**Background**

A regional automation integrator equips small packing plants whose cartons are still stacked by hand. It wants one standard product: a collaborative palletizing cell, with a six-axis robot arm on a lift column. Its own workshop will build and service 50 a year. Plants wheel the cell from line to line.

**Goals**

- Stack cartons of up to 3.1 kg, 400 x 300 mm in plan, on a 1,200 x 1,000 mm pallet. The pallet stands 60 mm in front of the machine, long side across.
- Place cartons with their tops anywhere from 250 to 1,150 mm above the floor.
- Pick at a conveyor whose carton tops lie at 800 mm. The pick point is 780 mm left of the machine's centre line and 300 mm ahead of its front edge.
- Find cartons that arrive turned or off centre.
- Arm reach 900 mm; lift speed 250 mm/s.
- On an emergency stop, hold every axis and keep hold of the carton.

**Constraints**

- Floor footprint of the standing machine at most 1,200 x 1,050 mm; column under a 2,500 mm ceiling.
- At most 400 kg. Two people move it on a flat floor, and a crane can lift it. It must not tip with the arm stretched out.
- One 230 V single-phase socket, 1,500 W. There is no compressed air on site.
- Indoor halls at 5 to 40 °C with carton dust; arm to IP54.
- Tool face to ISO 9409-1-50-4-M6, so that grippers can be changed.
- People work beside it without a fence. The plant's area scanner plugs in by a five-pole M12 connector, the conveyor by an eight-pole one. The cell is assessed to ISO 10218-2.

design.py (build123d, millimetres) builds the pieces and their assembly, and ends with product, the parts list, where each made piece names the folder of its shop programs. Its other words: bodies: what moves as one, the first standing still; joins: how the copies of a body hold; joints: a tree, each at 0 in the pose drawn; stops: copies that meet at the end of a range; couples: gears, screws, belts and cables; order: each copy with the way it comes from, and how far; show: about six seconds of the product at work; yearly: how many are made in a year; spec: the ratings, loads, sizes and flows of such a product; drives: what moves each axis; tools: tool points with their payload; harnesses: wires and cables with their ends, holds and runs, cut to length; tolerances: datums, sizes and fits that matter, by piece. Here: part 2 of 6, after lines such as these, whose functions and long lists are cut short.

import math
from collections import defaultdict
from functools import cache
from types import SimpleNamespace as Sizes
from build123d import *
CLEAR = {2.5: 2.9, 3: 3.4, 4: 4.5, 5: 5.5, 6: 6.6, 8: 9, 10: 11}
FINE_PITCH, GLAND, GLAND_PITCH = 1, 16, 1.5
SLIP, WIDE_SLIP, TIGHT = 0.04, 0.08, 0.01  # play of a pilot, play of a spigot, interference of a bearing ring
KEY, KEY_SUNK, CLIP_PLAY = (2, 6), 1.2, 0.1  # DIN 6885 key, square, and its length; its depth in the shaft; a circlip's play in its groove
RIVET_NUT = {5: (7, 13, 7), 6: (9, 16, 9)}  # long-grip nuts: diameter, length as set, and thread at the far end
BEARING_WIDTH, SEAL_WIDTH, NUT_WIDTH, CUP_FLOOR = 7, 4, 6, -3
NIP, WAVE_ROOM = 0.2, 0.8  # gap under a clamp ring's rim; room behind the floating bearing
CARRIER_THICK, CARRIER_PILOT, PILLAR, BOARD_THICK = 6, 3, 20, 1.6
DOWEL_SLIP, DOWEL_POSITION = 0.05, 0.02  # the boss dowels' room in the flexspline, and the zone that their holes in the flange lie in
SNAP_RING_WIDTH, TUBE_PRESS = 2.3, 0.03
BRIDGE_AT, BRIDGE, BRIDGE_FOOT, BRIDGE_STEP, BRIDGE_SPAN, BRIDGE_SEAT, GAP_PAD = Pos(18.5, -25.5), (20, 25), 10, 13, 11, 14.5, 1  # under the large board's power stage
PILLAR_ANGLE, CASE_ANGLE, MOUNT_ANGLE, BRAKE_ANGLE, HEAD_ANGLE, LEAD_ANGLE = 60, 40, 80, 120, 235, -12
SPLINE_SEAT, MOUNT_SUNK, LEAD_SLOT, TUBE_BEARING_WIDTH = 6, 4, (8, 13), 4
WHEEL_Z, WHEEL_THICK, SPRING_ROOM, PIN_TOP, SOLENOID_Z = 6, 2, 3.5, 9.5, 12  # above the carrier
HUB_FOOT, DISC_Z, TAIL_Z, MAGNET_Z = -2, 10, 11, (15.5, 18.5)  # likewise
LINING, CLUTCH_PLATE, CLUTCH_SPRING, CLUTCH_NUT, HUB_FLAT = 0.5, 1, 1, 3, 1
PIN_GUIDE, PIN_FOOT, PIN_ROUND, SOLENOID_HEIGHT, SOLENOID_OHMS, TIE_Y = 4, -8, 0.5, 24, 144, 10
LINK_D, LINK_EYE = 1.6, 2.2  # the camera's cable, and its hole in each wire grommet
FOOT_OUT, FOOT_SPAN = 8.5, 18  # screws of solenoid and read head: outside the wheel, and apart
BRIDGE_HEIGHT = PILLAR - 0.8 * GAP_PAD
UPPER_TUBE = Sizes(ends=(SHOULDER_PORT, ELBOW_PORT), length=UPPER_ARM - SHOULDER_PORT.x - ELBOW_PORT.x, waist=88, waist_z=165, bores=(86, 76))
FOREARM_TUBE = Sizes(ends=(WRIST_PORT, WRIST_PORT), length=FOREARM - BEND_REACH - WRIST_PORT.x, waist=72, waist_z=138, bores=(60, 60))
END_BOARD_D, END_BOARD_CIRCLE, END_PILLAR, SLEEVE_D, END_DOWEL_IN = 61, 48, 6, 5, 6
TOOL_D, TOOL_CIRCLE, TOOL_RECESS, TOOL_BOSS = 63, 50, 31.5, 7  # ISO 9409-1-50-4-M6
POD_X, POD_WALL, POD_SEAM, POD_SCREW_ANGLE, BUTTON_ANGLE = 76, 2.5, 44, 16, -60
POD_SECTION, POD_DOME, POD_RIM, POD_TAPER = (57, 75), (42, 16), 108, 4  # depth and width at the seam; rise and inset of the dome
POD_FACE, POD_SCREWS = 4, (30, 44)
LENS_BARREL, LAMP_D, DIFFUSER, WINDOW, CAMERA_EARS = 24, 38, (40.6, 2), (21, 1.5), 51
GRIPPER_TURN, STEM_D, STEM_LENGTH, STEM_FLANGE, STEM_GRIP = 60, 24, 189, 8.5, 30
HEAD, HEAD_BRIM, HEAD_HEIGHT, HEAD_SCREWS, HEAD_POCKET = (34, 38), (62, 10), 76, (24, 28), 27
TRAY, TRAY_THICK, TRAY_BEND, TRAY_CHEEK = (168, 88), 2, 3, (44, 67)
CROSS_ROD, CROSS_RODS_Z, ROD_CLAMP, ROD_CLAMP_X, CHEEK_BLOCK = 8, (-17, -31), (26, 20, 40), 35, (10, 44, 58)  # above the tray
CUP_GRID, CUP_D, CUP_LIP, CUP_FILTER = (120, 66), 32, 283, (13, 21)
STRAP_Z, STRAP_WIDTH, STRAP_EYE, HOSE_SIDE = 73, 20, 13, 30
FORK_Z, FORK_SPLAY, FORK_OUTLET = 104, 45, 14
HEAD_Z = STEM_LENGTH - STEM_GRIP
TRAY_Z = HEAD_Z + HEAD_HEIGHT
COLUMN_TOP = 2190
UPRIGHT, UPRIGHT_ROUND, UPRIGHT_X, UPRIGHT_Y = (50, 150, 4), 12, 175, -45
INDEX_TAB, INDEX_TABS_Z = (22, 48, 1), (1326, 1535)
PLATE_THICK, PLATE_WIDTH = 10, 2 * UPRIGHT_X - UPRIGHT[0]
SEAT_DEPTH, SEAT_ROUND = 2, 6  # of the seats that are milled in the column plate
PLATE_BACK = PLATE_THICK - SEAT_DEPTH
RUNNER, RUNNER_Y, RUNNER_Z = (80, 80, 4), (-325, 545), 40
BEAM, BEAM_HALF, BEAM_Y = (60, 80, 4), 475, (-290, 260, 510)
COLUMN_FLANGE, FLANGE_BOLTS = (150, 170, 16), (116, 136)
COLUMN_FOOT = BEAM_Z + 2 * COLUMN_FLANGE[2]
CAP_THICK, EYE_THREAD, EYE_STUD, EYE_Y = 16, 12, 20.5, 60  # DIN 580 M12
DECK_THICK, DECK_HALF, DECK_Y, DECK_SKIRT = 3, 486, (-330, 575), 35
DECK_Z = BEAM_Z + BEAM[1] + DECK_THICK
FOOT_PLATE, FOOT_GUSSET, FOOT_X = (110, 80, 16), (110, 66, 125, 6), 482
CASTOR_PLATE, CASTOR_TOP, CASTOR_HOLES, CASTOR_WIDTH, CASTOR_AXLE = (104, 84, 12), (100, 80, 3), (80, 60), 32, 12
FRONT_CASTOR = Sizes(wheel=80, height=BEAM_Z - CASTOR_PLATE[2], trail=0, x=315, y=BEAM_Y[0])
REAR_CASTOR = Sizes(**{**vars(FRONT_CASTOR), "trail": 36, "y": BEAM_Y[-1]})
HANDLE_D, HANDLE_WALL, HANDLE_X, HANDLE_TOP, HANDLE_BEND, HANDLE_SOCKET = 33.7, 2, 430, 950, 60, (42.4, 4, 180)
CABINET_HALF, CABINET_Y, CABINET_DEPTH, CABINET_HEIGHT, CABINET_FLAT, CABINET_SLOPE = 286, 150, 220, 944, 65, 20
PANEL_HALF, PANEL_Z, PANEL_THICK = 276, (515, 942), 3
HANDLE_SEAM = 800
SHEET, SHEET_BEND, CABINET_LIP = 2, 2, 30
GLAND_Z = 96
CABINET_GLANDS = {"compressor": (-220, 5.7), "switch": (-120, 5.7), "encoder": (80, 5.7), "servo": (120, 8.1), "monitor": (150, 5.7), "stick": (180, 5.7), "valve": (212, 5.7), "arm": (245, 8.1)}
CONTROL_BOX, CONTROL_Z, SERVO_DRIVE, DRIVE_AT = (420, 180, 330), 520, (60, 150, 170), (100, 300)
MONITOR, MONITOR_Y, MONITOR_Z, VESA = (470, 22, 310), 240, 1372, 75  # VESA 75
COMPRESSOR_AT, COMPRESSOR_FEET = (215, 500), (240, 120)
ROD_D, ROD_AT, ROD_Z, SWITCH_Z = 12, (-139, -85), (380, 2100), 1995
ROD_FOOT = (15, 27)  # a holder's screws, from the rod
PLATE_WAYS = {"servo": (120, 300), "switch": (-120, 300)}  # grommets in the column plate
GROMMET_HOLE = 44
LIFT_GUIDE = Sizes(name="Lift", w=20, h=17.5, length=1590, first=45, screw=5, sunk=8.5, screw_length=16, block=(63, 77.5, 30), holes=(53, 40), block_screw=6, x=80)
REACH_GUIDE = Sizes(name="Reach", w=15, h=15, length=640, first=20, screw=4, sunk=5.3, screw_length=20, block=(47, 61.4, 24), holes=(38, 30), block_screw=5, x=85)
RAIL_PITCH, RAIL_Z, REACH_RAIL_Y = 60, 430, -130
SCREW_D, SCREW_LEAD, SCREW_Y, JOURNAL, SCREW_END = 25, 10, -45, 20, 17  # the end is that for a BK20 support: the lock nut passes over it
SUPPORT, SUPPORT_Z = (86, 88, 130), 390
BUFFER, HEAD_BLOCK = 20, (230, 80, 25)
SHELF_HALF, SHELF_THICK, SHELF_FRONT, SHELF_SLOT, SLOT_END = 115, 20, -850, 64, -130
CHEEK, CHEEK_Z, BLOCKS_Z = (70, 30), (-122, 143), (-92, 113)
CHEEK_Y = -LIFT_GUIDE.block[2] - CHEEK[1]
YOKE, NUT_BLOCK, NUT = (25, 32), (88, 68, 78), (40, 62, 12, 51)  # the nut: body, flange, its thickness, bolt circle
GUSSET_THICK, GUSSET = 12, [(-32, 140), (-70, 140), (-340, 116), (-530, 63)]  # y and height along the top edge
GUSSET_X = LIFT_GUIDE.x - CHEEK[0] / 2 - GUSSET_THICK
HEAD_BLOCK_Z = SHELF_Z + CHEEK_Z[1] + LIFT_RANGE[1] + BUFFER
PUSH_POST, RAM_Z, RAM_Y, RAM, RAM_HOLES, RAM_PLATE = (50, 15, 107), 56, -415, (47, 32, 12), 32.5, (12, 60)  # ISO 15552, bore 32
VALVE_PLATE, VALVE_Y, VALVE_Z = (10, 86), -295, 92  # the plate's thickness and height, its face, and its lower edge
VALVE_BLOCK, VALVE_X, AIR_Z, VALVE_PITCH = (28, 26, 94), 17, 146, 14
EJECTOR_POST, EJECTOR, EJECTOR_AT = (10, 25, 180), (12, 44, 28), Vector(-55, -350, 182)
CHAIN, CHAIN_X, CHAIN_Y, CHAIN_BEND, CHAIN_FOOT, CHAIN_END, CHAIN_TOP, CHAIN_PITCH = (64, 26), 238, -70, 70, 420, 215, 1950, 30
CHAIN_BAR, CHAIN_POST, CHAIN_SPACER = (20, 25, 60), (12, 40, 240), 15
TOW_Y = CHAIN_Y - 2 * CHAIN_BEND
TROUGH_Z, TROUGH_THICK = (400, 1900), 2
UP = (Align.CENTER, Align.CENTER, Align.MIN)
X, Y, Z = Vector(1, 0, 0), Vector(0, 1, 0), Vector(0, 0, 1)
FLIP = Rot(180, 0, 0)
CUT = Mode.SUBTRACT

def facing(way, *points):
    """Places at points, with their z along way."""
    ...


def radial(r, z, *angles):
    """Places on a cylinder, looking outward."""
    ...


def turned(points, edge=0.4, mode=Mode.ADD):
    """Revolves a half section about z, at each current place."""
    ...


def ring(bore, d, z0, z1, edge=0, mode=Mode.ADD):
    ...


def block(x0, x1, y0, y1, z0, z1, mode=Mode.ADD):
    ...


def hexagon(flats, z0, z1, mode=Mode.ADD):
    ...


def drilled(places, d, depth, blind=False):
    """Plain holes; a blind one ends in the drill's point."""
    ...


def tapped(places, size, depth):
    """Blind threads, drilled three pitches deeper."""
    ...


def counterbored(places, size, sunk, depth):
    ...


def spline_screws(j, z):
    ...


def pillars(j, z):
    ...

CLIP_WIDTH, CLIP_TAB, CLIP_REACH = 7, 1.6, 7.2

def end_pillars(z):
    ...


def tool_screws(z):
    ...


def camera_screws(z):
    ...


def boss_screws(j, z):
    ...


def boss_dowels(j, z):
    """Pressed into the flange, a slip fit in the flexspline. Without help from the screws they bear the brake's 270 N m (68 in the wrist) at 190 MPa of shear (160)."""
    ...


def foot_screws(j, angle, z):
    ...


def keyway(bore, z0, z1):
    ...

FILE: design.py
def make_brake_pin(stock=0):
    """Without power the spring lifts it into the spokes, until the head meets the solenoid's case."""
    stem, collar, head = PIN_GUIDE - SLIP + stock, SPRING_ROOM + WHEEL_THICK, PIN_TOP - 1
    with BuildPart() as pin:
        turned([(0, PIN_FOOT), (stem, PIN_FOOT), (stem, SPRING_ROOM), (9, SPRING_ROOM), (9, collar), (3, collar), (3, head), (6, head, 0), (6, PIN_TOP), (0, PIN_TOP)], 0.3)
        fillet(pin.edges().filter_by(GeomType.CIRCLE).sort_by_distance((0, 0, SPRING_ROOM))[0], PIN_ROUND - stock / 2)
    return pin.part


BRAKE_SPRING = Sizes(wire=0.35, outer=5.7, coils=4, free=12)  # 2.1 N released and 1.5 engaged: it lifts the 4.9 g of pin and plunger right into the wheel in 3.1 ms


def make_brake_spring():
    with BuildPart() as spring:
        ring(BRAKE_SPRING.outer - 2 * BRAKE_SPRING.wire, BRAKE_SPRING.outer, 0, SPRING_ROOM)
    return spring.part


def bridge_screws(z):
    return [BRIDGE_AT * Pos(side * BRIDGE_SPAN / 2, (BRIDGE_FOOT - BRIDGE[1]) / 2 - 0.8, z) for side in (-1, 1)]


def make_heat_bridge():
    """It reaches over the brake wheel, and leads the 3 W of a large drive's power stage from the gap pad into carrier, motor case and housing."""
    w, depth = BRIDGE
    with BuildPart() as bridge:
        with BuildSketch(BRIDGE_AT):
            RectangleRounded(w, depth, 2)
        extrude(amount=BRIDGE_HEIGHT)
        with Locations(BRIDGE_AT):
            block(-w, w, BRIDGE_FOOT - depth / 2, depth, 0, BRIDGE_STEP, CUT)
        counterbored(bridge_screws(BRIDGE_HEIGHT), 3, BRIDGE_HEIGHT - BRIDGE_SEAT, BRIDGE_HEIGHT)
    return bridge.part


PAD_AT = BRIDGE_AT * Pos(0, (BRIDGE[1] - BRIDGE[0]) / 2, BRIDGE_HEIGHT)


def make_gap_pad():
    """The board squeezes it by a fifth."""
    with BuildPart() as pad:
        Box(BRIDGE[0], BRIDGE[0], GAP_PAD, align=UP)
    return pad.part


def make_drive_board(j):
    with BuildPart() as board:
        with BuildSketch():
            Circle(j.board_radius)
            with Locations((j.flat + 20, 0)):
                Rectangle(40, j.d, mode=CUT)
            with PolarLocations(j.wheel + 15.5, 1, BRAKE_ANGLE):  # the solenoid stands through this notch
                RectangleRounded(40, 13, 1.5, mode=CUT)
            with PolarLocations(j.board_radius, 1, HEAD_ANGLE):  # and the encoder lead through this one
                Circle(7, mode=CUT)
            Circle(j.tube[1] / 2 + 1, mode=CUT)
        extrude(amount=BOARD_THICK)
        drilled(pillars(j, BOARD_THICK), 3.2, BOARD_THICK)
    return board.part


def make_tool_board():
    with BuildPart() as board:
        ring(0, END_BOARD_D, 0, BOARD_THICK)
        drilled(end_pillars(0), 3.2, BOARD_THICK)
    return board.part


# ---------------------------------------------------------------- bought parts of the arm
def plain_ring(bore, d, z0, z1, edge=0):
    with BuildPart() as part:
        ring(bore, d, z0, z1, edge)
    return part.part


def make_stator(j):
    bore, d, length = j.stator
    with BuildPart() as stator:
        turned([(bore + 3, 0), (d, 0), (d, length), (bore + 3, length), (bore + 3, length - 3), (bore, length - 3), (bore, 3), (bore + 3, 3)])
    return stator.part


def make_rotor(j):
    return plain_ring(j.shaft + 2, j.stator[0] - 1, 1, j.stator[2] - 1, 0.3)


def raceway(d, width, rib, play=0):
    d, near, far = d + play, width / 2 - 1 - play / 2, width / 2 + 1 + play / 2
    return [(d, 0), (d, near), (d + rib, near), (d + rib, far), (d, far), (d, width)]


def bearing_ring(d, race, edge=0):
    with BuildPart() as part:
        turned([(d, 0, edge), *race, (d, race[-1][1], edge)], 0)
    return part.part


def make_bearing_inner(j):
    return bearing_ring(j.shaft, raceway(j.shaft + 3.8, BEARING_WIDTH, 1.6))


def make_bearing_outer(j):
    return bearing_ring(j.bearing, raceway(j.shaft + 3.8, BEARING_WIDTH, 1.6, 0.1), 0.3)


def make_tube_bearing_inner(j):
    return bearing_ring(j.tube[1], raceway(j.tube[1] + 2.4, TUBE_BEARING_WIDTH, 1.2), 0.2)


def make_tube_bearing_outer(j):
    return bearing_ring(j.tube_bearing, raceway(j.tube[1] + 2.4, TUBE_BEARING_WIDTH, 1.2, 0.1), 0.2)


def make_key():
    with BuildPart() as key:
        with BuildSketch():
            SlotOverall(KEY[1], KEY[0])
        extrude(amount=KEY[0])
    return key.part


def split_ring(bore, d, thick):
    with BuildPart() as clip:
        ring(bore, d, 0, thick)
        block(-d, 0, -d / 12, d / 12, 0, thick, CUT)
    return clip.part


def make_nose_clip(j):
    return split_ring(j.nose_clip[0], j.nose + 4, j.nose_clip[1])


def make_bore_clip(j):
    """An SB snap ring has one width all round and no lugs: the shaft's collar turns 2.4 clear of it."""
    return split_ring(j.bore_clip[0] - 2 * SNAP_RING_WIDTH, *j.bore_clip)


def make_lining(j):
    return plain_ring(j.sleeve + 0.2, j.clutch, 0, LINING)


def make_clutch_spring(j):
    return plain_ring(j.sleeve + 0.4, j.clutch - 0.5, 0, CLUTCH_SPRING)


def make_wave_washer(j):
    return plain_ring(j.shaft + 7, j.bearing - 0.5, 0, WAVE_ROOM)


def make_roller_inner(j):
    return plain_ring(j.roller[0], j.roller[1] - 0.1, 0, j.roller[3], 0.3)


def make_roller_outer(j):
    return plain_ring(j.roller[1], j.roller[2], 0, j.roller[3], 0.3)


def lip_seal(lip, seat, width):
    d, wall = seat + 0.2, (seat - lip) / 4  # its rubber case is 0.2 over the bore
    with BuildPart() as seal:
        turned([(d, 0), (d, width), (lip + wall, width), (lip, 1), (lip + wall, 0.5), (lip + 1.75 * wall, width - 1), (d - wall, width - 1), (d - wall, 0)], 0)
    return seal.part


def make_shaft_seal(j):
    return lip_seal(j.shaft - SLIP, j.shaft + 8, SEAL_WIDTH)


def make_tube_seal(j):
    return lip_seal(j.tube[1], *j.tube_seal)


def make_o_ring(j):
    with BuildPart() as seal:
        Torus((j.spigot - 2.4 + 1.5) / 2, 0.75)
    return seal.part


def make_circular_spline(j):
    with BuildPart() as spline:
        ring(j.spline[0], j.spline[1] - 0.02, j.spline_z, j.web[0], 0.4)
        drilled(spline_screws(j, j.spline_z), CLEAR[j.screw], j.spline[2])
    return spline.part


def boss_height(j):
    return 1.5 * j.boss_screw + 2


def make_flexspline(j):
    cup, boss, top = j.spline[0] - 0.2, j.boss - 0.02, CUP_FLOOR + boss_height(j)
    with BuildPart() as flex:
        turned([(j.tube_hub[0] + 0.5, CUP_FLOOR), (boss, CUP_FLOOR), (boss, -1), (cup, -1), (cup, j.web[0] - 0.5), (cup - 1.4, j.web[0] - 0.5),
                (cup - 1.4, -0.3), (boss, -0.3), (boss, top), (j.tube_hub[0] + 0.5, top)])
        drilled(boss_screws(j, CUP_FLOOR), j.boss_screw, boss_height(j))
        drilled(boss_dowels(j, CUP_FLOOR), j.boss_screw + DOWEL_SLIP, boss_height(j))
    return flex.part


def make_wave_generator(j):
    cam, hub, (front, back) = j.spline[0] - 1.8, j.nose + 10, j.cam_z
    with BuildPart() as wave:
        turned([(j.nose, front, 0), (hub, front), (hub, j.spline_z), (cam, j.spline_z), (cam, back), (j.nose, back)])
        keyway(j.nose, front, back)
    return wave.part


def make_encoder_disc(j):
    return plain_ring(j.sleeve, j.clutch, DISC_Z, TAIL_Z)


def magnet_screws(j, r):
    return radial(j.tube[1] / 2 + r, sum(MAGNET_Z) / 2, 170, 260)


def make_magnet_ring(j):
    with BuildPart() as magnet:
        ring(j.tube[1] + TIGHT, j.tube[1] + 9, *MAGNET_Z, 0.3)
        drilled(magnet_screws(j, 4.5), 2, 5)
    return magnet.part


def make_wire_grommet(j):
    """It is slit, and grips the bus where it leaves the turning wire tube. The camera's cable turns freely in the eye beside it."""
    d, top = j.tube[1] + 2, BOARD_THICK + 0.8
    with BuildPart() as grommet:
        turned([(j.bundle, -0.8), (d + 1.2, -0.8), (d + 1.2, 0), (d, 0), (d, BOARD_THICK), (d + 2, BOARD_THICK), (d + 2, top), (j.bundle, top)], 0)
        drilled([Pos(0, j.eye_y, top)], LINK_EYE, top + 0.8)
    return grommet.part


def make_read_head(j):
    """Its nose lies between the motor's disc and the output's magnet ring."""
    with BuildPart() as head:
        block(j.wheel + 1.5, j.wheel + 12, -12, 12, 0, 3)
        block(j.wheel + 1.5, j.wheel + 6, -5, 5, 3, 15)
        block(j.tube[1] / 2 + 1.5, j.wheel + 6, -5, 5, 12, 15)
        drilled(foot_screws(j, 0, 3), CLEAR[3], 3)
    return head.part


SOLENOID_HOLES = facing(Z, *[(FOOT_OUT - 2, side * FOOT_SPAN / 2, SOLENOID_Z + 1.5) for side in (-1, 1)])


def make_brake_solenoid():
    with BuildPart() as solenoid:
        block(-5.5, 8.5, -5.5, 5.5, SOLENOID_Z, SOLENOID_Z + SOLENOID_HEIGHT)
        block(2, 10, -12.5, 12.5, SOLENOID_Z, SOLENOID_Z + 1.5)
        ring(0, 4.1, SOLENOID_Z, SOLENOID_Z + SOLENOID_HEIGHT, mode=CUT)
        drilled(SOLENOID_HOLES, CLEAR[3], 1.5)
    return solenoid.part


def make_solenoid_plunger():
    return plain_ring(0, 4, PIN_TOP, SOLENOID_Z + SOLENOID_HEIGHT + 1, 0.3)


PILLAR_STUD = 5


def pillar_thread(length):
    return min(length - 1.5, 7)


def make_pillar(length):
    with BuildPart() as pillar:
        hexagon(5.5, 0, length)
        ring(0, 3, -PILLAR_STUD, 0)
        ring(0, 3, length - pillar_thread(length), length, mode=CUT)
    return pillar.part


def clip_eye(d):
    return Pos(0, CLIP_REACH, (d + CLIP_TAB) / 2)


def make_p_clip(d):
    half = CLIP_WIDTH / 2
    with BuildPart() as clip:
        ring(0, CLIP_WIDTH, 0, CLIP_TAB)
        block(-half, half, 0, CLIP_REACH, 0, CLIP_TAB)
        with Locations(clip_eye(d) * Rot(0, 90, 0)):
            ring(0, d + CLIP_TAB, -half, half)
            ring(0, d, -half, half, mode=CUT)
        ring(0, CLEAR[3], 0, CLIP_TAB, mode=CUT)
    return clip.part


def make_tool_socket():
    with BuildPart() as plug:
        turned([(0, -9), (8, -9), (8, 0), (10.5, 0), (10.5, 3), (6, 3), (6, 0.5), (0, 0.5)])
    return plug.part


def make_free_button():
    with BuildPart() as button:
        turned([(0, -9), (8, -9), (8, 0), (13, 0), (13, 1.2), (9, 1.2), (9, 2.4), (0, 2.4)])
    return button.part


def make_camera():
    """Lens barrel with a seat for the window, the lamp ring round it on two ears, and the sensor's case behind."""
    seat, ledge, ears = WINDOW[0] + 0.2, POD_FACE - 2, CAMERA_EARS / 2 + 3.5
    with BuildPart() as camera:
        with Locations((POD_X, 0, POD_RIM)):
            turned([(0, 0.5), (18, 0.5), (18, ledge), (seat, ledge), (seat, POD_FACE), (LENS_BARREL, POD_FACE), (LENS_BARREL, 0), (LAMP_D, 0), (LAMP_D, -8),
                    (LENS_BARREL, -8), (LENS_BARREL, -26), (0, -26)], 0.3)
            block(-4, 4, -ears, ears, -8, 0)
            block(-15, 15, -15, 15, -48, -26)
        drilled(camera_screws(POD_RIM), 3, 8)
    return camera.part


def make_camera_window():
    return plain_ring(0, WINDOW[0], 0, WINDOW[1])


# ================================================================ gripper
def grid(dx, dy, z, way=Z):
    return facing(way, *[(a * dx / 2, b * dy / 2, z) for a in (-1, 1) for b in (-1, 1)])


def stem_screws(r):
    return [p for z in (HEAD_Z + 9, HEAD_Z + 21) for p in radial(r, z, 90)]


FORKS = radial(STEM_D / 2, FORK_Z, HOSE_SIDE, HOSE_SIDE + 180)


def make_gripper_stem():
    """Its flange mates with ISO 9409-1-50-4-M6."""
    d = STEM_D - SLIP
    with BuildPart() as stem:
        turned([(14, -4), (TOOL_RECESS - SLIP, -4), (TOOL_RECESS - SLIP, 0), (TOOL_D, 0), (TOOL_D, STEM_FLANGE), (d + 4, STEM_FLANGE), (d, STEM_FLANGE + 2),
                (d, STEM_LENGTH), (14, STEM_LENGTH)], 0.6)
        drilled(tool_screws(STEM_FLANGE), CLEAR[6], STEM_FLANGE)
        drilled([Pos(TOOL_CIRCLE / 2, 0) * FLIP], 6.1, 5.5, blind=True)  # the dowel cannot drop out
        drilled([Rot(0, 0, GRIPPER_TURN) * p for p in stem_screws(STEM_D / 2)], 5, 8)
        drilled(FORKS, 4, 8)
    return stem.part


def cross_rods(x):
    return facing(X, *[(x, 0, z) for z in CROSS_RODS_Z])


def make_gripper_head():
    (width, depth), (brim, thick) = HEAD, HEAD_BRIM
    with BuildPart() as head:
        with BuildSketch(Plane.XZ) as front:
            with Locations((0, HEAD_Z)):
                Rectangle(brim, thick, align=UP[1:])
                Rectangle(width, HEAD_HEIGHT, align=UP[1:])
            fillet(front.vertices().sort_by_distance((0, HEAD_Z + thick))[:2], 8.5)
        extrude(amount=depth / 2, both=True)
        turned([(0, HEAD_Z), (STEM_D + 1, HEAD_Z), (STEM_D, HEAD_Z + 0.5), (STEM_D, STEM_LENGTH), (20, STEM_LENGTH), (20, STEM_LENGTH + 4),
                (HEAD_POCKET, STEM_LENGTH + 4), (HEAD_POCKET, TRAY_Z), (0, TRAY_Z)], 0, CUT)
        drilled(stem_screws(depth / 2), CLEAR[5], 9)
        drilled([Pos(0, 0, TRAY_Z) * p for p in cross_rods(width / 2)], CLEAR[CROSS_ROD], width)
        tapped(grid(*HEAD_SCREWS, TRAY_Z), 4, 11.5)
    return head.part


def make_cross_rod():
    """Two of them stay the thin tray's ends from the clamps beside the head."""
    return plain_ring(0, CROSS_ROD, 0, TRAY[0])


CLAMP_FEET = facing(Z, (-7, 0, 0), (7, 0, 0))
CLAMP_SCREWS = [Pos(side * ROD_CLAMP_X, 0, TRAY_THICK) * foot for side in (-1, 1) for foot in CLAMP_FEET]


def pinch_screws(y):
    return facing(-Y, *[(0, -y, z) for z in CROSS_RODS_Z])


def make_rod_clamp():
    length, width, height = ROD_CLAMP
    with BuildPart() as clamp:
        block(-length / 2, length / 2, -width / 2, width / 2, -height, 0)
        drilled(cross_rods(length / 2), CROSS_ROD + 0.2, length)
        drilled(pinch_screws(width / 2), 4, width)
        tapped(CLAMP_FEET, 4, 7.5)
    return clamp.part


CHEEK_HOLES, CHEEK_FIXINGS = ([(y, z) for y in (-13, 13) for z in rows] for rows in ((-24, -40), (-10, -55)))


def make_cheek_block():
    """It bears the rods' ends, inside each of the tray's cheeks."""
    thick, width, height = CHEEK_BLOCK
    with BuildPart() as bearer:
        with BuildSketch(Plane.YZ):
            with Locations((0, -TRAY_BEND - 1 - height / 2)):
                RectangleRounded(width, height, 2)
        extrude(amount=thick / 2, both=True)
        drilled(cross_rods(thick / 2), CROSS_ROD + 0.2, thick)
        drilled(across(thick / 2, CHEEK_HOLES), 10, thick)
        drilled(across(thick / 2, CHEEK_FIXINGS), 4, thick)
    return bearer.part


def folded(points, thick, radius, length):
    """Sheet of one section: points on its middle line in x and y, bent with an inside radius, length along z."""
    line = [Vector(p) for p in points]
    ways = [(b - a).normalized() for a, b in zip(line, line[1:])]
    pairs = list(zip(ways[:1] + ways, ways + ways[-1:]))
    faces = {side: [p + Z.cross(a + b) * (side * thick / 2 / (1 + a.dot(b))) for p, (a, b) in zip(line, pairs)] for side in (-1, 1)}
    with BuildPart() as sheet:
        with BuildSketch() as section:
            Polygon(*faces[-1], *reversed(faces[1]), align=None)
            for side, corners in faces.items():
                for corner, (a, b) in zip(corners[1:-1], pairs[1:-1]):
                    fillet(section.vertices().sort_by_distance(corner)[0], radius if a.cross(b).Z * side > 0 else radius + thick)
        extrude(amount=length, dir=Z)
    return sheet.part


def tray_line():
    x, top = (TRAY[0] - TRAY_THICK) / 2, TRAY_THICK - TRAY_CHEEK[1]
    return [(-x, top), (-x, TRAY_THICK / 2), (x, TRAY_THICK / 2), (x, top)]


def make_cup_tray():
    section = folded(tray_line(), TRAY_THICK, TRAY_BEND, TRAY_CHEEK[0])
    with BuildPart() as tray:
        add(Pos(0, TRAY_CHEEK[0] / 2, 0) * Rot(90, 0, 0) * section)
        with BuildSketch():
            RectangleRounded(CUP_GRID[0] + 22, TRAY[1], 8)
        extrude(amount=TRAY_THICK)
        drilled(grid(*CUP_GRID, TRAY_THICK), 10.5, TRAY_THICK)
        drilled(grid(*HEAD_SCREWS, TRAY_THICK) + CLAMP_SCREWS, CLEAR[4], TRAY_THICK)
        drilled(across(TRAY[0] / 2, CHEEK_HOLES), 10, TRAY[0])
        drilled(across(TRAY[0] / 2, CHEEK_FIXINGS), CLEAR[4], TRAY[0])
        drilled(cross_rods(TRAY[0] / 2), CLEAR[CROSS_ROD], TRAY[0])
    return tray.part


FILTER_STUD, PLUNGER_TOP, BARB = 6, -40, (10, 28)  # the collar that the cup snaps over


def make_cup_plunger():
    """A level compensator; the vacuum passes through it."""
    with BuildPart() as plunger:
        turned([(4, PLUNGER_TOP), (9, PLUNGER_TOP), (9, -26), (6, -26), (6, -18), (10, -18), (10, 7), (9, 7), (9, 24), (7, 24), (7, BARB[1]),
                (*BARB, 0), (BARB[0], BARB[1] + 1), (6, 32), (4, 32)])
        hexagon(14, TRAY_THICK, TRAY_THICK + 4)
        ring(0, 4, 0, 10, mode=CUT)
        drilled([Pos(0, 0, PLUNGER_TOP) * FLIP], 6, FILTER_STUD + 2)
    return plunger.part


def make_cup_filter():
    """It keeps the cartons' dust out of the ejector, and has the push-in fitting."""
    d, length = CUP_FILTER
    with BuildPart() as strainer:
        turned([(3.5, -FILTER_STUD), (6, -FILTER_STUD), (6, 0), (d, 0), (d, length - 8), (10, length - 6), (10, length - 2), (12, length - 2), (12, length), (3.5, length)], 0.5)
    return strainer.part


def make_suction_cup():
    lip, neck = CUP_LIP - TRAY_Z, 6.8  # stretched over the plunger's nipple
    with BuildPart() as cup:
        turned([(neck, 24), (14, 24), (14, 31), (25, 35), (18, 39), (CUP_D, lip - 0.6), (CUP_D, lip), (CUP_D - 3, lip), (14, 39), (20, 35),
                (BARB[0], 32), BARB, (neck, BARB[1])], 0)
    return cup.part


def fork_outlets(length):
    return [Pos(3, side * 6, 5) * Rot(0, 90 - FORK_SPLAY, 0) * Pos(0, 0, length) for side in (-1, 1)]


def make_hose_fork():
    """A push-in Y, lying on z = 0; its two outlets lean up from x."""
    with BuildPart() as fork:
        block(-5, 7, -11.5, 11.5, 0, 11)
        with Locations(*facing(-X, (-5, 0, 5.5))):
            ring(0, 10.5, 0, 9, 0.5)
        with Locations(*fork_outlets(0)):
            ring(0, 10.5, 0, FORK_OUTLET, 0.5)
        drilled([Pos(0, 0, 11)], CLEAR[4], 11)
        ring(0, 8.5, 11, 20, mode=CUT)
    return fork.part


def eye_radius(d):
    return d / 2 + 2 + STRAP_EYE / 2


def strap_eye(d, skew=0, back=0):
    return Pos(eye_radius(d), -back) * Rot(skew, 0, 0)


def make_strap(d, eyes, start=-STRAP_WIDTH / 2):
    """A hook-and-loop strap with eyes for the hoses, sewn on at the slant at which these pass."""
    with BuildPart() as strap:
        ring(0, d + 4, -STRAP_WIDTH / 2, STRAP_WIDTH / 2)
        with Locations(*eyes):
            ring(0, STRAP_EYE + 3, start, STRAP_WIDTH / 2)
            ring(0, STRAP_EYE - 0.4, start, STRAP_WIDTH / 2, mode=CUT)
        ring(0, d, -STRAP_WIDTH / 2, STRAP_WIDTH / 2, mode=CUT)
    return strap.part


UPPER_STRAP_Z, UPPER_STRAP_D = 128, UPPER_TUBE.waist + 1.5
UPPER_EYE, FOREARM_EYE = Sizes(turn=87, skew=-35), Sizes(turn=-90, skew=45, back=80)  # degrees round the tube, and across it
SADDLES, SADDLE_LEAN = {"shoulder": (200, 70), "flank": (275, 30)}, 10  # angle and height on J1's housing


def make_upper_arm_strap():
    return make_strap(UPPER_STRAP_D, [strap_eye(UPPER_STRAP_D, UPPER_EYE.skew)])


def make_forearm_strap():
    """Its eye stands on a stiff arm behind the tube, outside the circle that the camera pod sweeps"""
    d, half = FOREARM_TUBE.waist, STRAP_WIDTH / 2
    with BuildPart() as strap:
        ring(0, d + 4, -half, half)
        block(d / 2 - 6, d / 2 + 2, -FOREARM_EYE.back - half, 0, -half, half)
        with Locations(strap_eye(d, FOREARM_EYE.skew, FOREARM_EYE.back)):
            ring(STRAP_EYE - 0.4, STRAP_EYE + 3, -half, half)
        ring(0, d, -half, half, mode=CUT)
    return strap.part


def make_stem_strap():
    return make_strap(STEM_D, [Rot(0, 0, angle) * strap_eye(STEM_D) for angle in (0, 180)], 2)


# ================================================================ frame and column
SIDES = (-1, 1)


def box_tube(size, length, corner=None):
    w, h, wall = size
    corner = corner or 2 * wall
    with BuildPart() as tube:
        with BuildSketch():
            RectangleRounded(w, h, corner)
            RectangleRounded(w - 2 * wall, h - 2 * wall, corner - wall, mode=CUT)
        extrude(amount=length)
    return tube.part


def make_runner():
    return box_tube(RUNNER, RUNNER_Y[1] - RUNNER_Y[0])


def make_column_flange():
    """One is welded under each upright. Its mate is welded to the runner while the two are bolted together, so that they bed flat. The hole vents the upright"""
    w, depth, thick = COLUMN_FLANGE
    with BuildPart() as flange:
        with BuildSketch():
            RectangleRounded(w, depth, 8)
            Circle(thick / 2, mode=CUT)
        extrude(amount=thick)
        drilled(grid(*FLANGE_BOLTS, thick), CLEAR[10], thick)
    return flange.part


DECK_SCREWS_X = (-375, 375)


def make_cross_beam():
    with BuildPart() as beam:
        add(box_tube(BEAM, 2 * BEAM_HALF))
        drilled(facing(Y, *[(0, BEAM[1] / 2, BEAM_HALF + x) for x in DECK_SCREWS_X]), RIVET_NUT[6][0], BEAM[2])
    return beam.part


def make_tube_plug(size):
    w, h, wall = size
    with BuildPart() as plug:
        add(box_tube((w - 2 * wall, h - 2 * wall, wall / 2), 14))
        with BuildSketch():
            RectangleRounded(w, h, 2 * wall)
        extrude(amount=-4)
    return plug.part


def make_runner_plug():
    return make_tube_plug(RUNNER)


def make_beam_plug():
    return make_tube_plug(BEAM)


def make_foot_plate():
    with BuildPart() as plate:
        with BuildSketch():
            RectangleRounded(*FOOT_PLATE[:2], 4)
        extrude(amount=FOOT_PLATE[2])
        ring(0, 16, 0, FOOT_PLATE[2], mode=CUT)
    return plate.part


def make_foot_gusset():
    foot, top, height, thick = FOOT_GUSSET
    with BuildPart() as gusset:
        with BuildSketch():
            Polygon((-foot / 2, 0), (foot / 2, 0), (foot / 2, 45), (top - foot / 2, height), (-foot / 2, height), align=None)
        extrude(amount=thick / 2, both=True)
    return gusset.part


def make_levelling_foot():
    with BuildPart() as foot:
        turned([(0, 0), (80, 0), (80, 3), (16, 3), (16, 70), (0, 70)], 1)
        hexagon(24, 3, 8)
    return foot.part


def make_castor_plate():
    length, width, thick = CASTOR_PLATE
    with BuildPart() as plate:
        with BuildSketch():
            RectangleRounded(length, width, 4)
        extrude(amount=thick)
        drilled(grid(*CASTOR_HOLES, thick), 8, thick)
    return plate.part


def castor_top(c):
    block(-CASTOR_TOP[0] / 2, CASTOR_TOP[0] / 2, -CASTOR_TOP[1] / 2, CASTOR_TOP[1] / 2, c.height - CASTOR_TOP[2], c.height)
    drilled(grid(*CASTOR_HOLES, c.height), CLEAR[8], CASTOR_TOP[2])


def castor_axle(c):
    return Pos(c.trail, 0, c.wheel / 2) * Rot(90, 0, 0)


def castor_legs(c, top):
    half, low = CASTOR_WIDTH / 2 + 0.5, c.wheel / 2 - 12
    with BuildPart() as legs:
        with BuildSketch(Plane.XZ.offset(half), Plane.XZ.offset(-half - 3)):
            Polygon((-24, top), (c.trail - 12, low), (c.trail + 12, low), (c.trail + 14, low + 24), (24, top), align=None)
        extrude(amount=3)
        with Locations(castor_axle(c)):
            ring(0, CASTOR_AXLE, -half - 5, half + 5)
    return legs.part


def make_fixed_fork():
    c = FRONT_CASTOR
    with BuildPart() as fork:
        castor_top(c)
        add(castor_legs(c, c.height - CASTOR_TOP[2]))
    return fork.part


SWIVEL_Z = REAR_CASTOR.height - 11


def make_swivel_head():
    with BuildPart() as head:
        castor_top(REAR_CASTOR)
        turned([(0, SWIVEL_Z - 10), (20, SWIVEL_Z - 10), (20, SWIVEL_Z - 8.1), (12, SWIVEL_Z - 8.1), (12, SWIVEL_Z), (60, SWIVEL_Z), (60, SWIVEL_Z + 8), (0, SWIVEL_Z + 8)], 0)
    return head.part


def make_swivel_fork():
    with BuildPart() as fork:
        ring(12.1, 64, SWIVEL_Z - 8, SWIVEL_Z)
        add(castor_legs(REAR_CASTOR, SWIVEL_Z - 8))
    return fork.part


def make_castor_wheel(c):
    return plain_ring(CASTOR_AXLE + 0.1, c.wheel, -CASTOR_WIDTH / 2, CASTOR_WIDTH / 2, 2)


TROUGH_SCREWS = [(UPRIGHT_X + UPRIGHT[0] / 2, CHAIN_Y + 45, z) for z in range(TROUGH_Z[0] + 50, TROUGH_Z[1], 350)]


def make_upright():
    return box_tube(UPRIGHT, COLUMN_TOP - COLUMN_FOOT, UPRIGHT_ROUND)


def make_chain_upright():
    with BuildPart() as upright:
        add(make_upright())
        drilled(facing(X, *[(x - UPRIGHT_X, y - UPRIGHT_Y, z - COLUMN_FOOT) for x, y, z in TROUGH_SCREWS]), RIVET_NUT[5][0], UPRIGHT[2])
    return upright.part


def make_index_tab():
    """The chain bar is sighted against two of these when the lift's heights are taught."""
    with BuildPart() as tab:
        with BuildSketch():
            RectangleRounded(*INDEX_TAB[:2], 2)
        extrude(amount=INDEX_TAB[2])
    return tab.part


def rail_holes(g):
    return range(g.first, g.length, RAIL_PITCH)


def on_column(points, y=0, way=-Y):
    return facing(way, *[(x, y, z) for x, z in points])


SUPPORT_SCREWS = [(side * 33, SUPPORT_Z + z) for side in SIDES for z in (45, 115)]
HEAD_BLOCK_SCREWS = [(side * x, HEAD_BLOCK_Z + HEAD_BLOCK[2] / 2) for side in SIDES for x in (45, 100)]
ROD_HOLDERS_Z = (ROD_Z[0] + 15, 1330, ROD_Z[1] - 15)
ROD_SCREWS = [(ROD_AT[0] + x, z) for z in ROD_HOLDERS_Z for x in ROD_FOOT]
EARTH_X, EARTH_Z, DECK_STUD = -75, 150, Pos(30, 122)
FRAME_STUD = [(EARTH_X, DECK_Z + EARTH_Z)]
BRACKET_SCREWS = [(-120, MONITOR_Z + side * 30) for side in SIDES]

def plate_seats():
    """x0, x1, z0, z1 of each seat. Rails, screw support and head block lie against their left shoulders."""
    g, past = LIFT_GUIDE, SEAT_ROUND + 2
    seated = [(side * g.x, g.w, RAIL_Z, g.length) for side in SIDES] + [(0, w, z, h) for (w, _, h), z in ((SUPPORT, SUPPORT_Z), (HEAD_BLOCK, HEAD_BLOCK_Z))]
    return [(x - w / 2, x + w / 2 + 1, z - past, z + h + past) for x, w, z, h in seated]


def make_column_plate():
    """Its seats are milled in one set-up on the welded column, before that is bolted to the frame, so that rails and screw lie in one plane, and parallel."""
    with BuildPart() as plate:
        block(-PLATE_WIDTH / 2, PLATE_WIDTH / 2, -SEAT_DEPTH, PLATE_BACK, COLUMN_FOOT, COLUMN_TOP)
        with BuildSketch(Plane.XZ):
            for x0, x1, z0, z1 in plate_seats():
                with Locations((x0, z0)):
                    RectangleRounded(x1 - x0, z1 - z0, SEAT_ROUND, align=Align.MIN)
        extrude(amount=SEAT_DEPTH, mode=CUT)
        rails = [(side * LIFT_GUIDE.x, RAIL_Z + z) for side in SIDES for z in rail_holes(LIFT_GUIDE)]
        for points, d in ((rails + ROD_SCREWS, 5), (FRAME_STUD, CLEAR[5]), (BRACKET_SCREWS, 6), (SUPPORT_SCREWS, 8), (HEAD_BLOCK_SCREWS, CLEAR[8]), (PLATE_WAYS.values(), GROMMET_HOLE)):
            drilled(on_column(points, -SEAT_DEPTH), d, PLATE_THICK)
    return plate.part


def lifting_eyes(z):
    return facing(Z, *[(side * UPRIGHT_X, EYE_Y, z) for side in SIDES])


def make_column_cap():
    """It is tapped for two lifting eyes, over the uprights and near the centre of mass"""
    with BuildPart() as cap:
        with BuildSketch():
            RectangleRounded(2 * UPRIGHT_X + UPRIGHT[0] + 10, UPRIGHT[1] + 10, 8)
        extrude(amount=CAP_THICK)
        drilled(lifting_eyes(CAP_THICK), EYE_THREAD, CAP_THICK)
    return cap.part


def make_lifting_eye():
    """DIN 580 M12"""
    with BuildPart() as eye:
        turned([(0, -EYE_STUD), (EYE_THREAD, -EYE_STUD), (EYE_THREAD, 0), (30, 0, 0), (30, 6), (18, 10), (0, 10)], 1)
        with Locations(Pos(0, 0, 28) * Rot(0, 90, 0)):
            Torus(21, 6)
    return eye.part


CABINET_FEET = [(side * 230, y) for side in SIDES for y in (40, 185)]
CABINET_AT = Pos(0, CABINET_Y, DECK_Z)
DECK_SCREWS = facing(Z, *[(x, y, 0) for x in DECK_SCREWS_X for y in BEAM_Y])
DECK_NUTS = facing(Z, *[(x, CABINET_Y + y, 0) for x, y in CABINET_FEET]) + [Pos(*COMPRESSOR_AT) * p for p in grid(*COMPRESSOR_FEET, 0)]
HANDLE_FEET, HANDLE_Z = [Pos(side * HANDLE_X, BEAM_Y[-1]) for side in SIDES], DECK_Z - DECK_THICK


def deck_line():
    x, z = DECK_HALF - DECK_THICK / 2, -DECK_THICK / 2
    return [(-x, -DECK_SKIRT), (-x, z), (x, z), (x, -DECK_SKIRT)]


def make_deck():
    """Its sides are folded down over the beams' ends. The column is lowered through its window"""
    section = folded(deck_line(), DECK_THICK, DECK_THICK, DECK_Y[1] - DECK_Y[0])
    with BuildPart() as deck:
        add(Pos(0, DECK_Y[1], 0) * Rot(90, 0, 0) * section)
        with BuildSketch():
            with Locations((0, UPRIGHT_Y)):
                RectangleRounded(2 * UPRIGHT_X + COLUMN_FLANGE[0] + 10, COLUMN_FLANGE[1] + 10, 12)
        extrude(amount=-DECK_THICK, mode=CUT)
        drilled(DECK_SCREWS, CLEAR[6] + 0.9, DECK_THICK)  # wide, as the beams are welded
        drilled([DECK_STUD], CLEAR[5], DECK_THICK)
        drilled(DECK_NUTS, RIVET_NUT[6][0], DECK_THICK)
        drilled(HANDLE_FEET, HANDLE_SOCKET[0] + 9.6, DECK_THICK)  # clear of the sockets' welds
    return deck.part


HANDLE_SCREW_Z = HANDLE_SOCKET[2] - 30


def make_handle_socket():
    d, wall, length = HANDLE_SOCKET
    with BuildPart() as tube:
        ring(d - 2 * wall, d, 0, length)
        drilled(radial(d / 2, HANDLE_SCREW_Z, 90), CLEAR[6], d)
    return tube.part


def make_handle_post():
    with BuildPart() as post:
        ring(HANDLE_D - 2 * HANDLE_WALL, HANDLE_D, 0, HANDLE_SEAM - HANDLE_Z)
        drilled(radial(HANDLE_D / 2, HANDLE_SCREW_Z, 90), CLEAR[6], HANDLE_D)
    return post.part


def make_push_handle():
    """The bow, which is butt-welded to its two posts."""
    top = HANDLE_TOP - HANDLE_SEAM
    with BuildPart() as handle:
        with BuildLine() as path:
            FilletPolyline((-HANDLE_X, 0, 0), (-HANDLE_X, 0, top), (HANDLE_X, 0, top), (HANDLE_X, 0, 0), radius=HANDLE_BEND)
        with BuildSketch():
            with Locations((-HANDLE_X, 0)):
                Circle(HANDLE_D / 2)
                Circle(HANDLE_D / 2 - HANDLE_WALL, mode=CUT)
        sweep(path=path.line)
    return handle.part


CHAIN_BACK = CHAIN_Y + CHAIN[1] / 2
CHAIN_FOOT_SCREWS = [(CHAIN_X + side * 24, CHAIN_FOOT + 15) for side in SIDES]


def trough_line():
    x0, x1, y = UPRIGHT_X + (UPRIGHT[0] + TROUGH_THICK) / 2, CHAIN_X + CHAIN[0] / 2 + 5, CHAIN_BACK + TROUGH_THICK / 2
    return [(x0, y + 50), (x0, y), (x1, y), (x1, y - 16)]


def make_chain_trough():
    with BuildPart() as trough:
        add(Pos(0, 0, TROUGH_Z[0]) * folded(trough_line(), TROUGH_THICK, SHEET_BEND, TROUGH_Z[1] - TROUGH_Z[0]))
        drilled(facing(-X, *TROUGH_SCREWS), CLEAR[5], TROUGH_THICK)
        drilled(on_column(CHAIN_FOOT_SCREWS, CHAIN_BACK), CLEAR[5], TROUGH_THICK)
    return trough.part


BRACKET_THICK, BRACKET_HEIGHT = 6, 100
VESA_SCREWS = [(a * VESA / 2, MONITOR_Z + b * VESA / 2) for a in SIDES for b in SIDES]


def bracket_line():
    y0, y1 = PLATE_BACK + BRACKET_THICK / 2, MONITOR_Y - BRACKET_THICK / 2
    return [(-140, y0), (-70, y0), (-70, y1), (52, y1)]


def make_monitor_bracket():
    with BuildPart() as bracket:
        add(Pos(0, 0, MONITOR_Z - BRACKET_HEIGHT / 2) * folded(bracket_line(), BRACKET_THICK, BRACKET_THICK, BRACKET_HEIGHT))
        drilled(on_column(BRACKET_SCREWS, PLATE_BACK), CLEAR[6], BRACKET_THICK)
        drilled(on_column(VESA_SCREWS, MONITOR_Y - BRACKET_THICK), CLEAR[4], BRACKET_THICK)
    return bracket.part


# ---------------------------------------------------------------- cabinet: from the middle of its front bottom edge
CABINET_INSIDE = CABINET_HALF - SHEET
CABINET_EAVES = CABINET_HEIGHT - (CABINET_DEPTH - CABINET_FLAT) * math.tan(math.radians(CABINET_SLOPE))
DOOR_SCREWS = [[(x, z) for x in (-240, 0, 240)] for z in (20, round(CABINET_EAVES) - 20)]
CONTROL_SCREWS = [(side * 190, CONTROL_Z + z) for side in SIDES for z in (20, CONTROL_BOX[2] - 20)]
PANEL_SCREWS = [(side * (PANEL_HALF - 20), z) for side in SIDES for z in (PANEL_Z[0] + 25, PANEL_Z[1] - 25)]
DRIVE_SCREWS = [(DRIVE_AT[0], DRIVE_AT[1] + z) for z in (10, SERVO_DRIVE[2] - 10)]
MAIN_SWITCH = Vector(CABINET_HALF, 120, 135)
EARTH_STUDS = {"mains": (170, 220), "frame": (EARTH_X, EARTH_Z), "deck": (-35, EARTH_Z)}
DOOR_STUD, DOOR_LEAD = (-170, 460), 800  # the lead lets the door stand on the floor beside the deck
JAMB_STUD = facing(X, (-CABINET_INSIDE, CABINET_DEPTH - 35, DOOR_STUD[1]))[0]
CELL_SOCKETS = dict(zip(("Guard", "Conveyor"), facing(-X, (-CABINET_HALF, 40, 330), (-CABINET_HALF, 110, 270))))  # on the far side
EARTH_WASHER, EARTH_NUT, EARTH_LUG = 0.6, 4.7, 1
SWITCH_SCREWS = [MAIN_SWITCH + Z * side * 40 for side in SIDES]
DOOR_PEGS, KEYHOLE, DOOR_PULL = [(side * 120, DOOR_SCREWS[1][0][1]) for side in SIDES], (7.4, 12.5, 12), (120, 620)  # slot, eye and lift; span and height
PULL_SCREWS = on_column([(side * DOOR_PULL[0] / 2, DOOR_PULL[1]) for side in SIDES], CABINET_DEPTH + SHEET)
STOP_D, STOP_AT = 22, Pos(-238, CABINET_FLAT, CABINET_HEIGHT - SHEET / 2) * Rot(-CABINET_SLOPE, 0, 0) * Pos(0, 90, SHEET / 2)
STICK_X, STICK_Z, STICK, STICK_CORD = 248, 236, (40, 28, 230), 4.9
HOLSTER_SCREWS, CORD_CLIPS = [(STICK_X - 10, STICK_Z - z) for z in (13, 29)], [(0, 870), (150, 870), (232, 927)]


def body_line():
    x = CABINET_HALF - SHEET / 2
    return [(-x, CABINET_DEPTH), (-x, SHEET / 2), (x, SHEET / 2), (x, CABINET_DEPTH)]


def roof_line():
    top, y = CABINET_HEIGHT - SHEET / 2, CABINET_DEPTH - SHEET / 2
    return [(SHEET, top), (CABINET_FLAT, top), (y, top - (y - CABINET_FLAT) * math.tan(math.radians(CABINET_SLOPE))), (y, CABINET_EAVES - CABINET_LIP)]


def floor_line():
    y = CABINET_DEPTH - SHEET / 2
    return [(SHEET, SHEET / 2), (y, SHEET / 2), (y, CABINET_LIP)]


def make_cabinet_body():
    with BuildPart() as body:
        add(folded(body_line(), SHEET, SHEET_BEND, CABINET_HEIGHT))
        split(bisect_by=Plane(Pos(0, CABINET_FLAT, CABINET_HEIGHT) * Rot(-CABINET_SLOPE, 0, 0)), keep=Keep.BOTTOM)
        drilled(on_column([(x, GLAND_Z) for x, _ in CABINET_GLANDS.values()]), GLAND + 0.5, SHEET)
        drilled(on_column(CONTROL_SCREWS + PANEL_SCREWS + DRIVE_SCREWS + HOLSTER_SCREWS + list(EARTH_STUDS.values())) + facing(X, *SWITCH_SCREWS), CLEAR[5], SHEET)
        drilled(facing(X, MAIN_SWITCH), 50, SHEET)
        drilled([JAMB_STUD], CLEAR[5], SHEET)
        drilled(CELL_SOCKETS.values(), GLAND + 0.5, SHEET)
    return body.part


def make_cabinet_panel():
    """It doubles the front wall where the control box hangs on it."""
    with BuildPart() as panel:
        with BuildSketch(Plane.XZ):
            with Locations((0, sum(PANEL_Z) / 2)):
                RectangleRounded(2 * PANEL_HALF, PANEL_Z[1] - PANEL_Z[0], 5)
        extrude(amount=PANEL_THICK)
        drilled(on_column(CONTROL_SCREWS + PANEL_SCREWS, -PANEL_THICK), CLEAR[5] + 0.5, PANEL_THICK)
    return panel.part


def cabinet_end(line):
    """Roof or floor: it lies between the sides, its front corners cut clear of their bends."""
    with BuildPart() as panel:
        add(Plane.YZ.offset(-CABINET_INSIDE).location * folded(line, SHEET, SHEET_BEND, 2 * CABINET_INSIDE))
        chamfer(panel.edges().filter_by(Axis.Z).group_by(Axis.Y)[0], 3)
    return panel.part


def make_cabinet_roof():
    with BuildPart() as roof:
        add(cabinet_end(roof_line()))
        drilled(on_column(DOOR_SCREWS[1], CABINET_DEPTH, Y), RIVET_NUT[5][0], SHEET)
        drilled(on_column(DOOR_PEGS, CABINET_DEPTH, Y), 5.2, SHEET)
        drilled([STOP_AT], STOP_D + 0.3, SHEET)
    return roof.part


def make_cabinet_floor():
    with BuildPart() as floor:
        add(cabinet_end(floor_line()))
        drilled(on_column(DOOR_SCREWS[0], CABINET_DEPTH, Y), RIVET_NUT[5][0], SHEET)
        drilled(facing(Z, *[(x, y, SHEET) for x, y in CABINET_FEET]), CLEAR[6], SHEET)
    return floor.part


def make_cabinet_door():
    """Handle and compressor leave it no room to swing, so it hangs on two pegs by keyholes, and lifts off."""
    slot, eye, lift = KEYHOLE
    with BuildPart() as door:
        with BuildSketch(Plane.XZ.offset(-CABINET_DEPTH)):
            RectangleRounded(2 * CABINET_HALF, round(CABINET_EAVES) - 4, 3, align=(Align.CENTER, Align.MIN))
            with Locations((0, 300), (0, 740)):  # vents
                with GridLocations(110, 14, 3, 4):
                    SlotOverall(90, 5, mode=CUT)
            with Locations(*[(x, z - lift) for x, z in DOOR_PEGS]):
                Circle(eye / 2, mode=CUT)
                SlotCenterPoint((0, lift / 2), (0, lift), slot, mode=CUT)
        extrude(amount=-SHEET)
        drilled(on_column(DOOR_SCREWS[0] + DOOR_SCREWS[1], CABINET_DEPTH), CLEAR[5] + 1, SHEET)  # wide, as the cabinet is welded
        drilled(on_column([DOOR_STUD], CABINET_DEPTH) + [p * Pos(0, 0, SHEET) for p in PULL_SCREWS], CLEAR[5], SHEET)
    return door.part


def make_stick_holster():
    """A pocket for the stick's foot, slit for its cord"""
    half, depth, wall = STICK[0] / 2 + 0.5, STICK[1] + 0.5, 3
    with BuildPart() as holster:
        with Locations((STICK_X, 0, STICK_Z)):
            block(-half - wall, half + wall, -depth - wall, 0, -wall, 45)
            fillet(holster.edges().filter_by(Axis.Z).group_by(Axis.Y)[0], wall)
            block(-half, half, -depth, 0, 0, 45, CUT)
            block(-4, 4, -depth - wall, -9, -wall, 45, CUT)
            block(-half - wall, half - wall, -wall, 0, -38, -wall)
        drilled(on_column(HOLSTER_SCREWS, -wall), CLEAR[5], wall)
    return holster.part


# ================================================================ carriage: from the shelf's underside, over the column's face
YOKE_Y = CHEEK_Y - YOKE[0] / 2
YOKE_SCREWS = (-19, 19)  # about each cheek's middle
GUSSET_SCREWS = [(-46, z) for z in (38, 66, 113)]
GUSSET_FEET_Y = (-110, -240, -370, -500)
RAM_PLATE_SCREWS = [(RAM_Y - RAM_PLATE[0] / 2, RAM_Z + z) for z in (-6, 6)]
VALVE_SCREWS = [(VALVE_Y + VALVE_PLATE[0] / 2, VALVE_Z + z) for z in (7, 19)]
BLOCK_SCREWS = [(VALVE_X, AIR_Z + z) for z in (-14, 20)]
EJECTOR_FEET = facing(-Z, *[(EJECTOR_AT.X, EJECTOR_AT.Y + y, 0) for y in (-6.5, 6.5)])
EJECTOR_SCREWS = [(0, -8), (0, 8)]
CHAIN_BAR_SCREWS = [(x, TOW_Y) for x in (CHAIN_BAR[2] + 10, CHAIN_BAR[2] + 40)]
NUT_Z = -YOKE[1] - NUT_BLOCK[2]


def block_holes(g):
    return [(a * g.holes[0] / 2, b * g.holes[1] / 2) for a in SIDES for b in SIDES]


def cheek_screws(y):
    return on_column([(x, z + dz) for z in BLOCKS_Z for x, dz in block_holes(LIFT_GUIDE)], y)


def across(x, points, way=X):
    return facing(way, *[(x, y, z) for y, z in points])


def yoke_line(x, z):
    return facing(Z, *[(side * x, YOKE_Y, z) for side in SIDES])


def nut_screws(z):
    return [Pos(0, SCREW_Y, 0) * Rot(0, 0, a) * Pos(NUT[3] / 2, 0, z) * FLIP for a in (-45, 0, 45, 135, 180, 225)]  # DIN 69051, hole pattern 1


def make_carriage_cheek():
    half = CHEEK[0] / 2
    with BuildPart() as cheek:
        block(-half, half, CHEEK_Y, CHEEK_Y + CHEEK[1], *CHEEK_Z)
        fillet(cheek.edges().filter_by(Axis.Y), 6)
        counterbored(cheek_screws(CHEEK_Y), 6, 8, CHEEK[1])
        tapped(on_column([(x, -YOKE[1] / 2) for x in YOKE_SCREWS], CHEEK_Y), 8, 18)
        drilled(across(half, GUSSET_SCREWS), CLEAR[8], CHEEK[0])
    return cheek.part


def make_yoke():
    with BuildPart() as yoke:
        block(-SHELF_HALF, SHELF_HALF, CHEEK_Y - YOKE[0], CHEEK_Y, -YOKE[1], 0)
        drilled(on_column([(side * LIFT_GUIDE.x + x, -YOKE[1] / 2) for side in SIDES for x in YOKE_SCREWS], CHEEK_Y - YOKE[0]), CLEAR[8], YOKE[0])
        drilled(yoke_line(24, 0), CLEAR[8], YOKE[1])
        tapped(yoke_line(LIFT_GUIDE.x, 0), 8, 22)
    return yoke.part


def make_nut_block():
    w, depth, height = NUT_BLOCK
    front = CHEEK_Y - YOKE[0]
    with BuildPart() as housing:
        block(-w / 2, w / 2, front, front + depth, NUT_Z, NUT_Z + height)
        with Locations((0, SCREW_Y, NUT_Z)):
            turned([(0, 0), (NUT[0] + 1, 0), (NUT[0], 0.5), (NUT[0], height), (0, height)], 0, CUT)
        tapped(nut_screws(NUT_Z), 6, 15)
        tapped(yoke_line(24, NUT_Z + height), 8, 20)
    return housing.part


def gusset_feet(z):
    return facing(-Z, *[(side * (GUSSET_X + GUSSET_THICK / 2), y, z) for side in SIDES for y in GUSSET_FEET_Y])


CLIPS_ON_SHELF = {"hose run": Pos(-85, -590, SHELF_THICK) * Rot(0, 0, -90), "hose end": Pos(-92, -820, SHELF_THICK) * Rot(0, 0, -115)}
CABLE_CLAMP, CLAMP_SCREW, CLAMP_EYE = Pos(98, -365, SHELF_THICK) * Rot(0, 0, -45), Pos(0, -13, 2), Pos(0, 0, 6)
RAIL_STOPS = facing(-Z, *[(side * (REACH_GUIDE.x + 12), REACH_RAIL_Y - REACH_GUIDE.length - 8, 0) for side in SIDES])  # screw heads that keep the blocks on their rails
CLIP_ON_BAR = Pos(165, TOW_Y, SHELF_THICK + CHAIN_BAR[1])


def make_shelf():
    with BuildPart() as shelf:
        with BuildSketch():
            with Locations((0, (SHELF_FRONT + CHEEK_Y) / 2)):
                RectangleRounded(2 * SHELF_HALF, CHEEK_Y - SHELF_FRONT, 3)
            with Locations((0, SHELF_FRONT)):
                RectangleRounded(SHELF_SLOT, 2 * (SLOT_END - SHELF_FRONT), 12, mode=CUT)
        extrude(amount=SHELF_THICK)
        drilled(yoke_line(24, SHELF_THICK) + yoke_line(LIFT_GUIDE.x, SHELF_THICK), CLEAR[8], SHELF_THICK)
        drilled(gusset_feet(0), CLEAR[6], SHELF_THICK)
        drilled(EJECTOR_FEET, CLEAR[5], SHELF_THICK)
        tapped(facing(-Z, *[(side * REACH_GUIDE.x, REACH_RAIL_Y - y, 0) for side in SIDES for y in rail_holes(REACH_GUIDE)]), 4, 12)
        tapped(facing(Z, *[(x, y, SHELF_THICK) for x, y in CHAIN_BAR_SCREWS]), 6, 12)
        tapped([CABLE_CLAMP * CLAMP_SCREW * Pos(0, 0, -2)], 5, 12)
        drilled(RAIL_STOPS, 8, SHELF_THICK)
    return shelf.part


def make_gusset():
    with BuildPart() as gusset:
        with BuildSketch(Plane.YZ):
            Polygon((GUSSET[0][0], SHELF_THICK), *GUSSET, (GUSSET[-1][0], SHELF_THICK), align=None)
        extrude(amount=GUSSET_THICK)
        drilled(across(GUSSET_THICK, GUSSET_SCREWS), 8, GUSSET_THICK)
        drilled(across(GUSSET_THICK, RAM_PLATE_SCREWS + VALVE_SCREWS), CLEAR[5], GUSSET_THICK)
        tapped(facing(-Z, *[(GUSSET_THICK / 2, y, SHELF_THICK) for y in GUSSET_FEET_Y]), 6, 17)
    return gusset.part


def ram_screws(y):
    return on_column([(a * RAM_HOLES / 2, RAM_Z + b * RAM_HOLES / 2) for a in SIDES for b in SIDES], y)
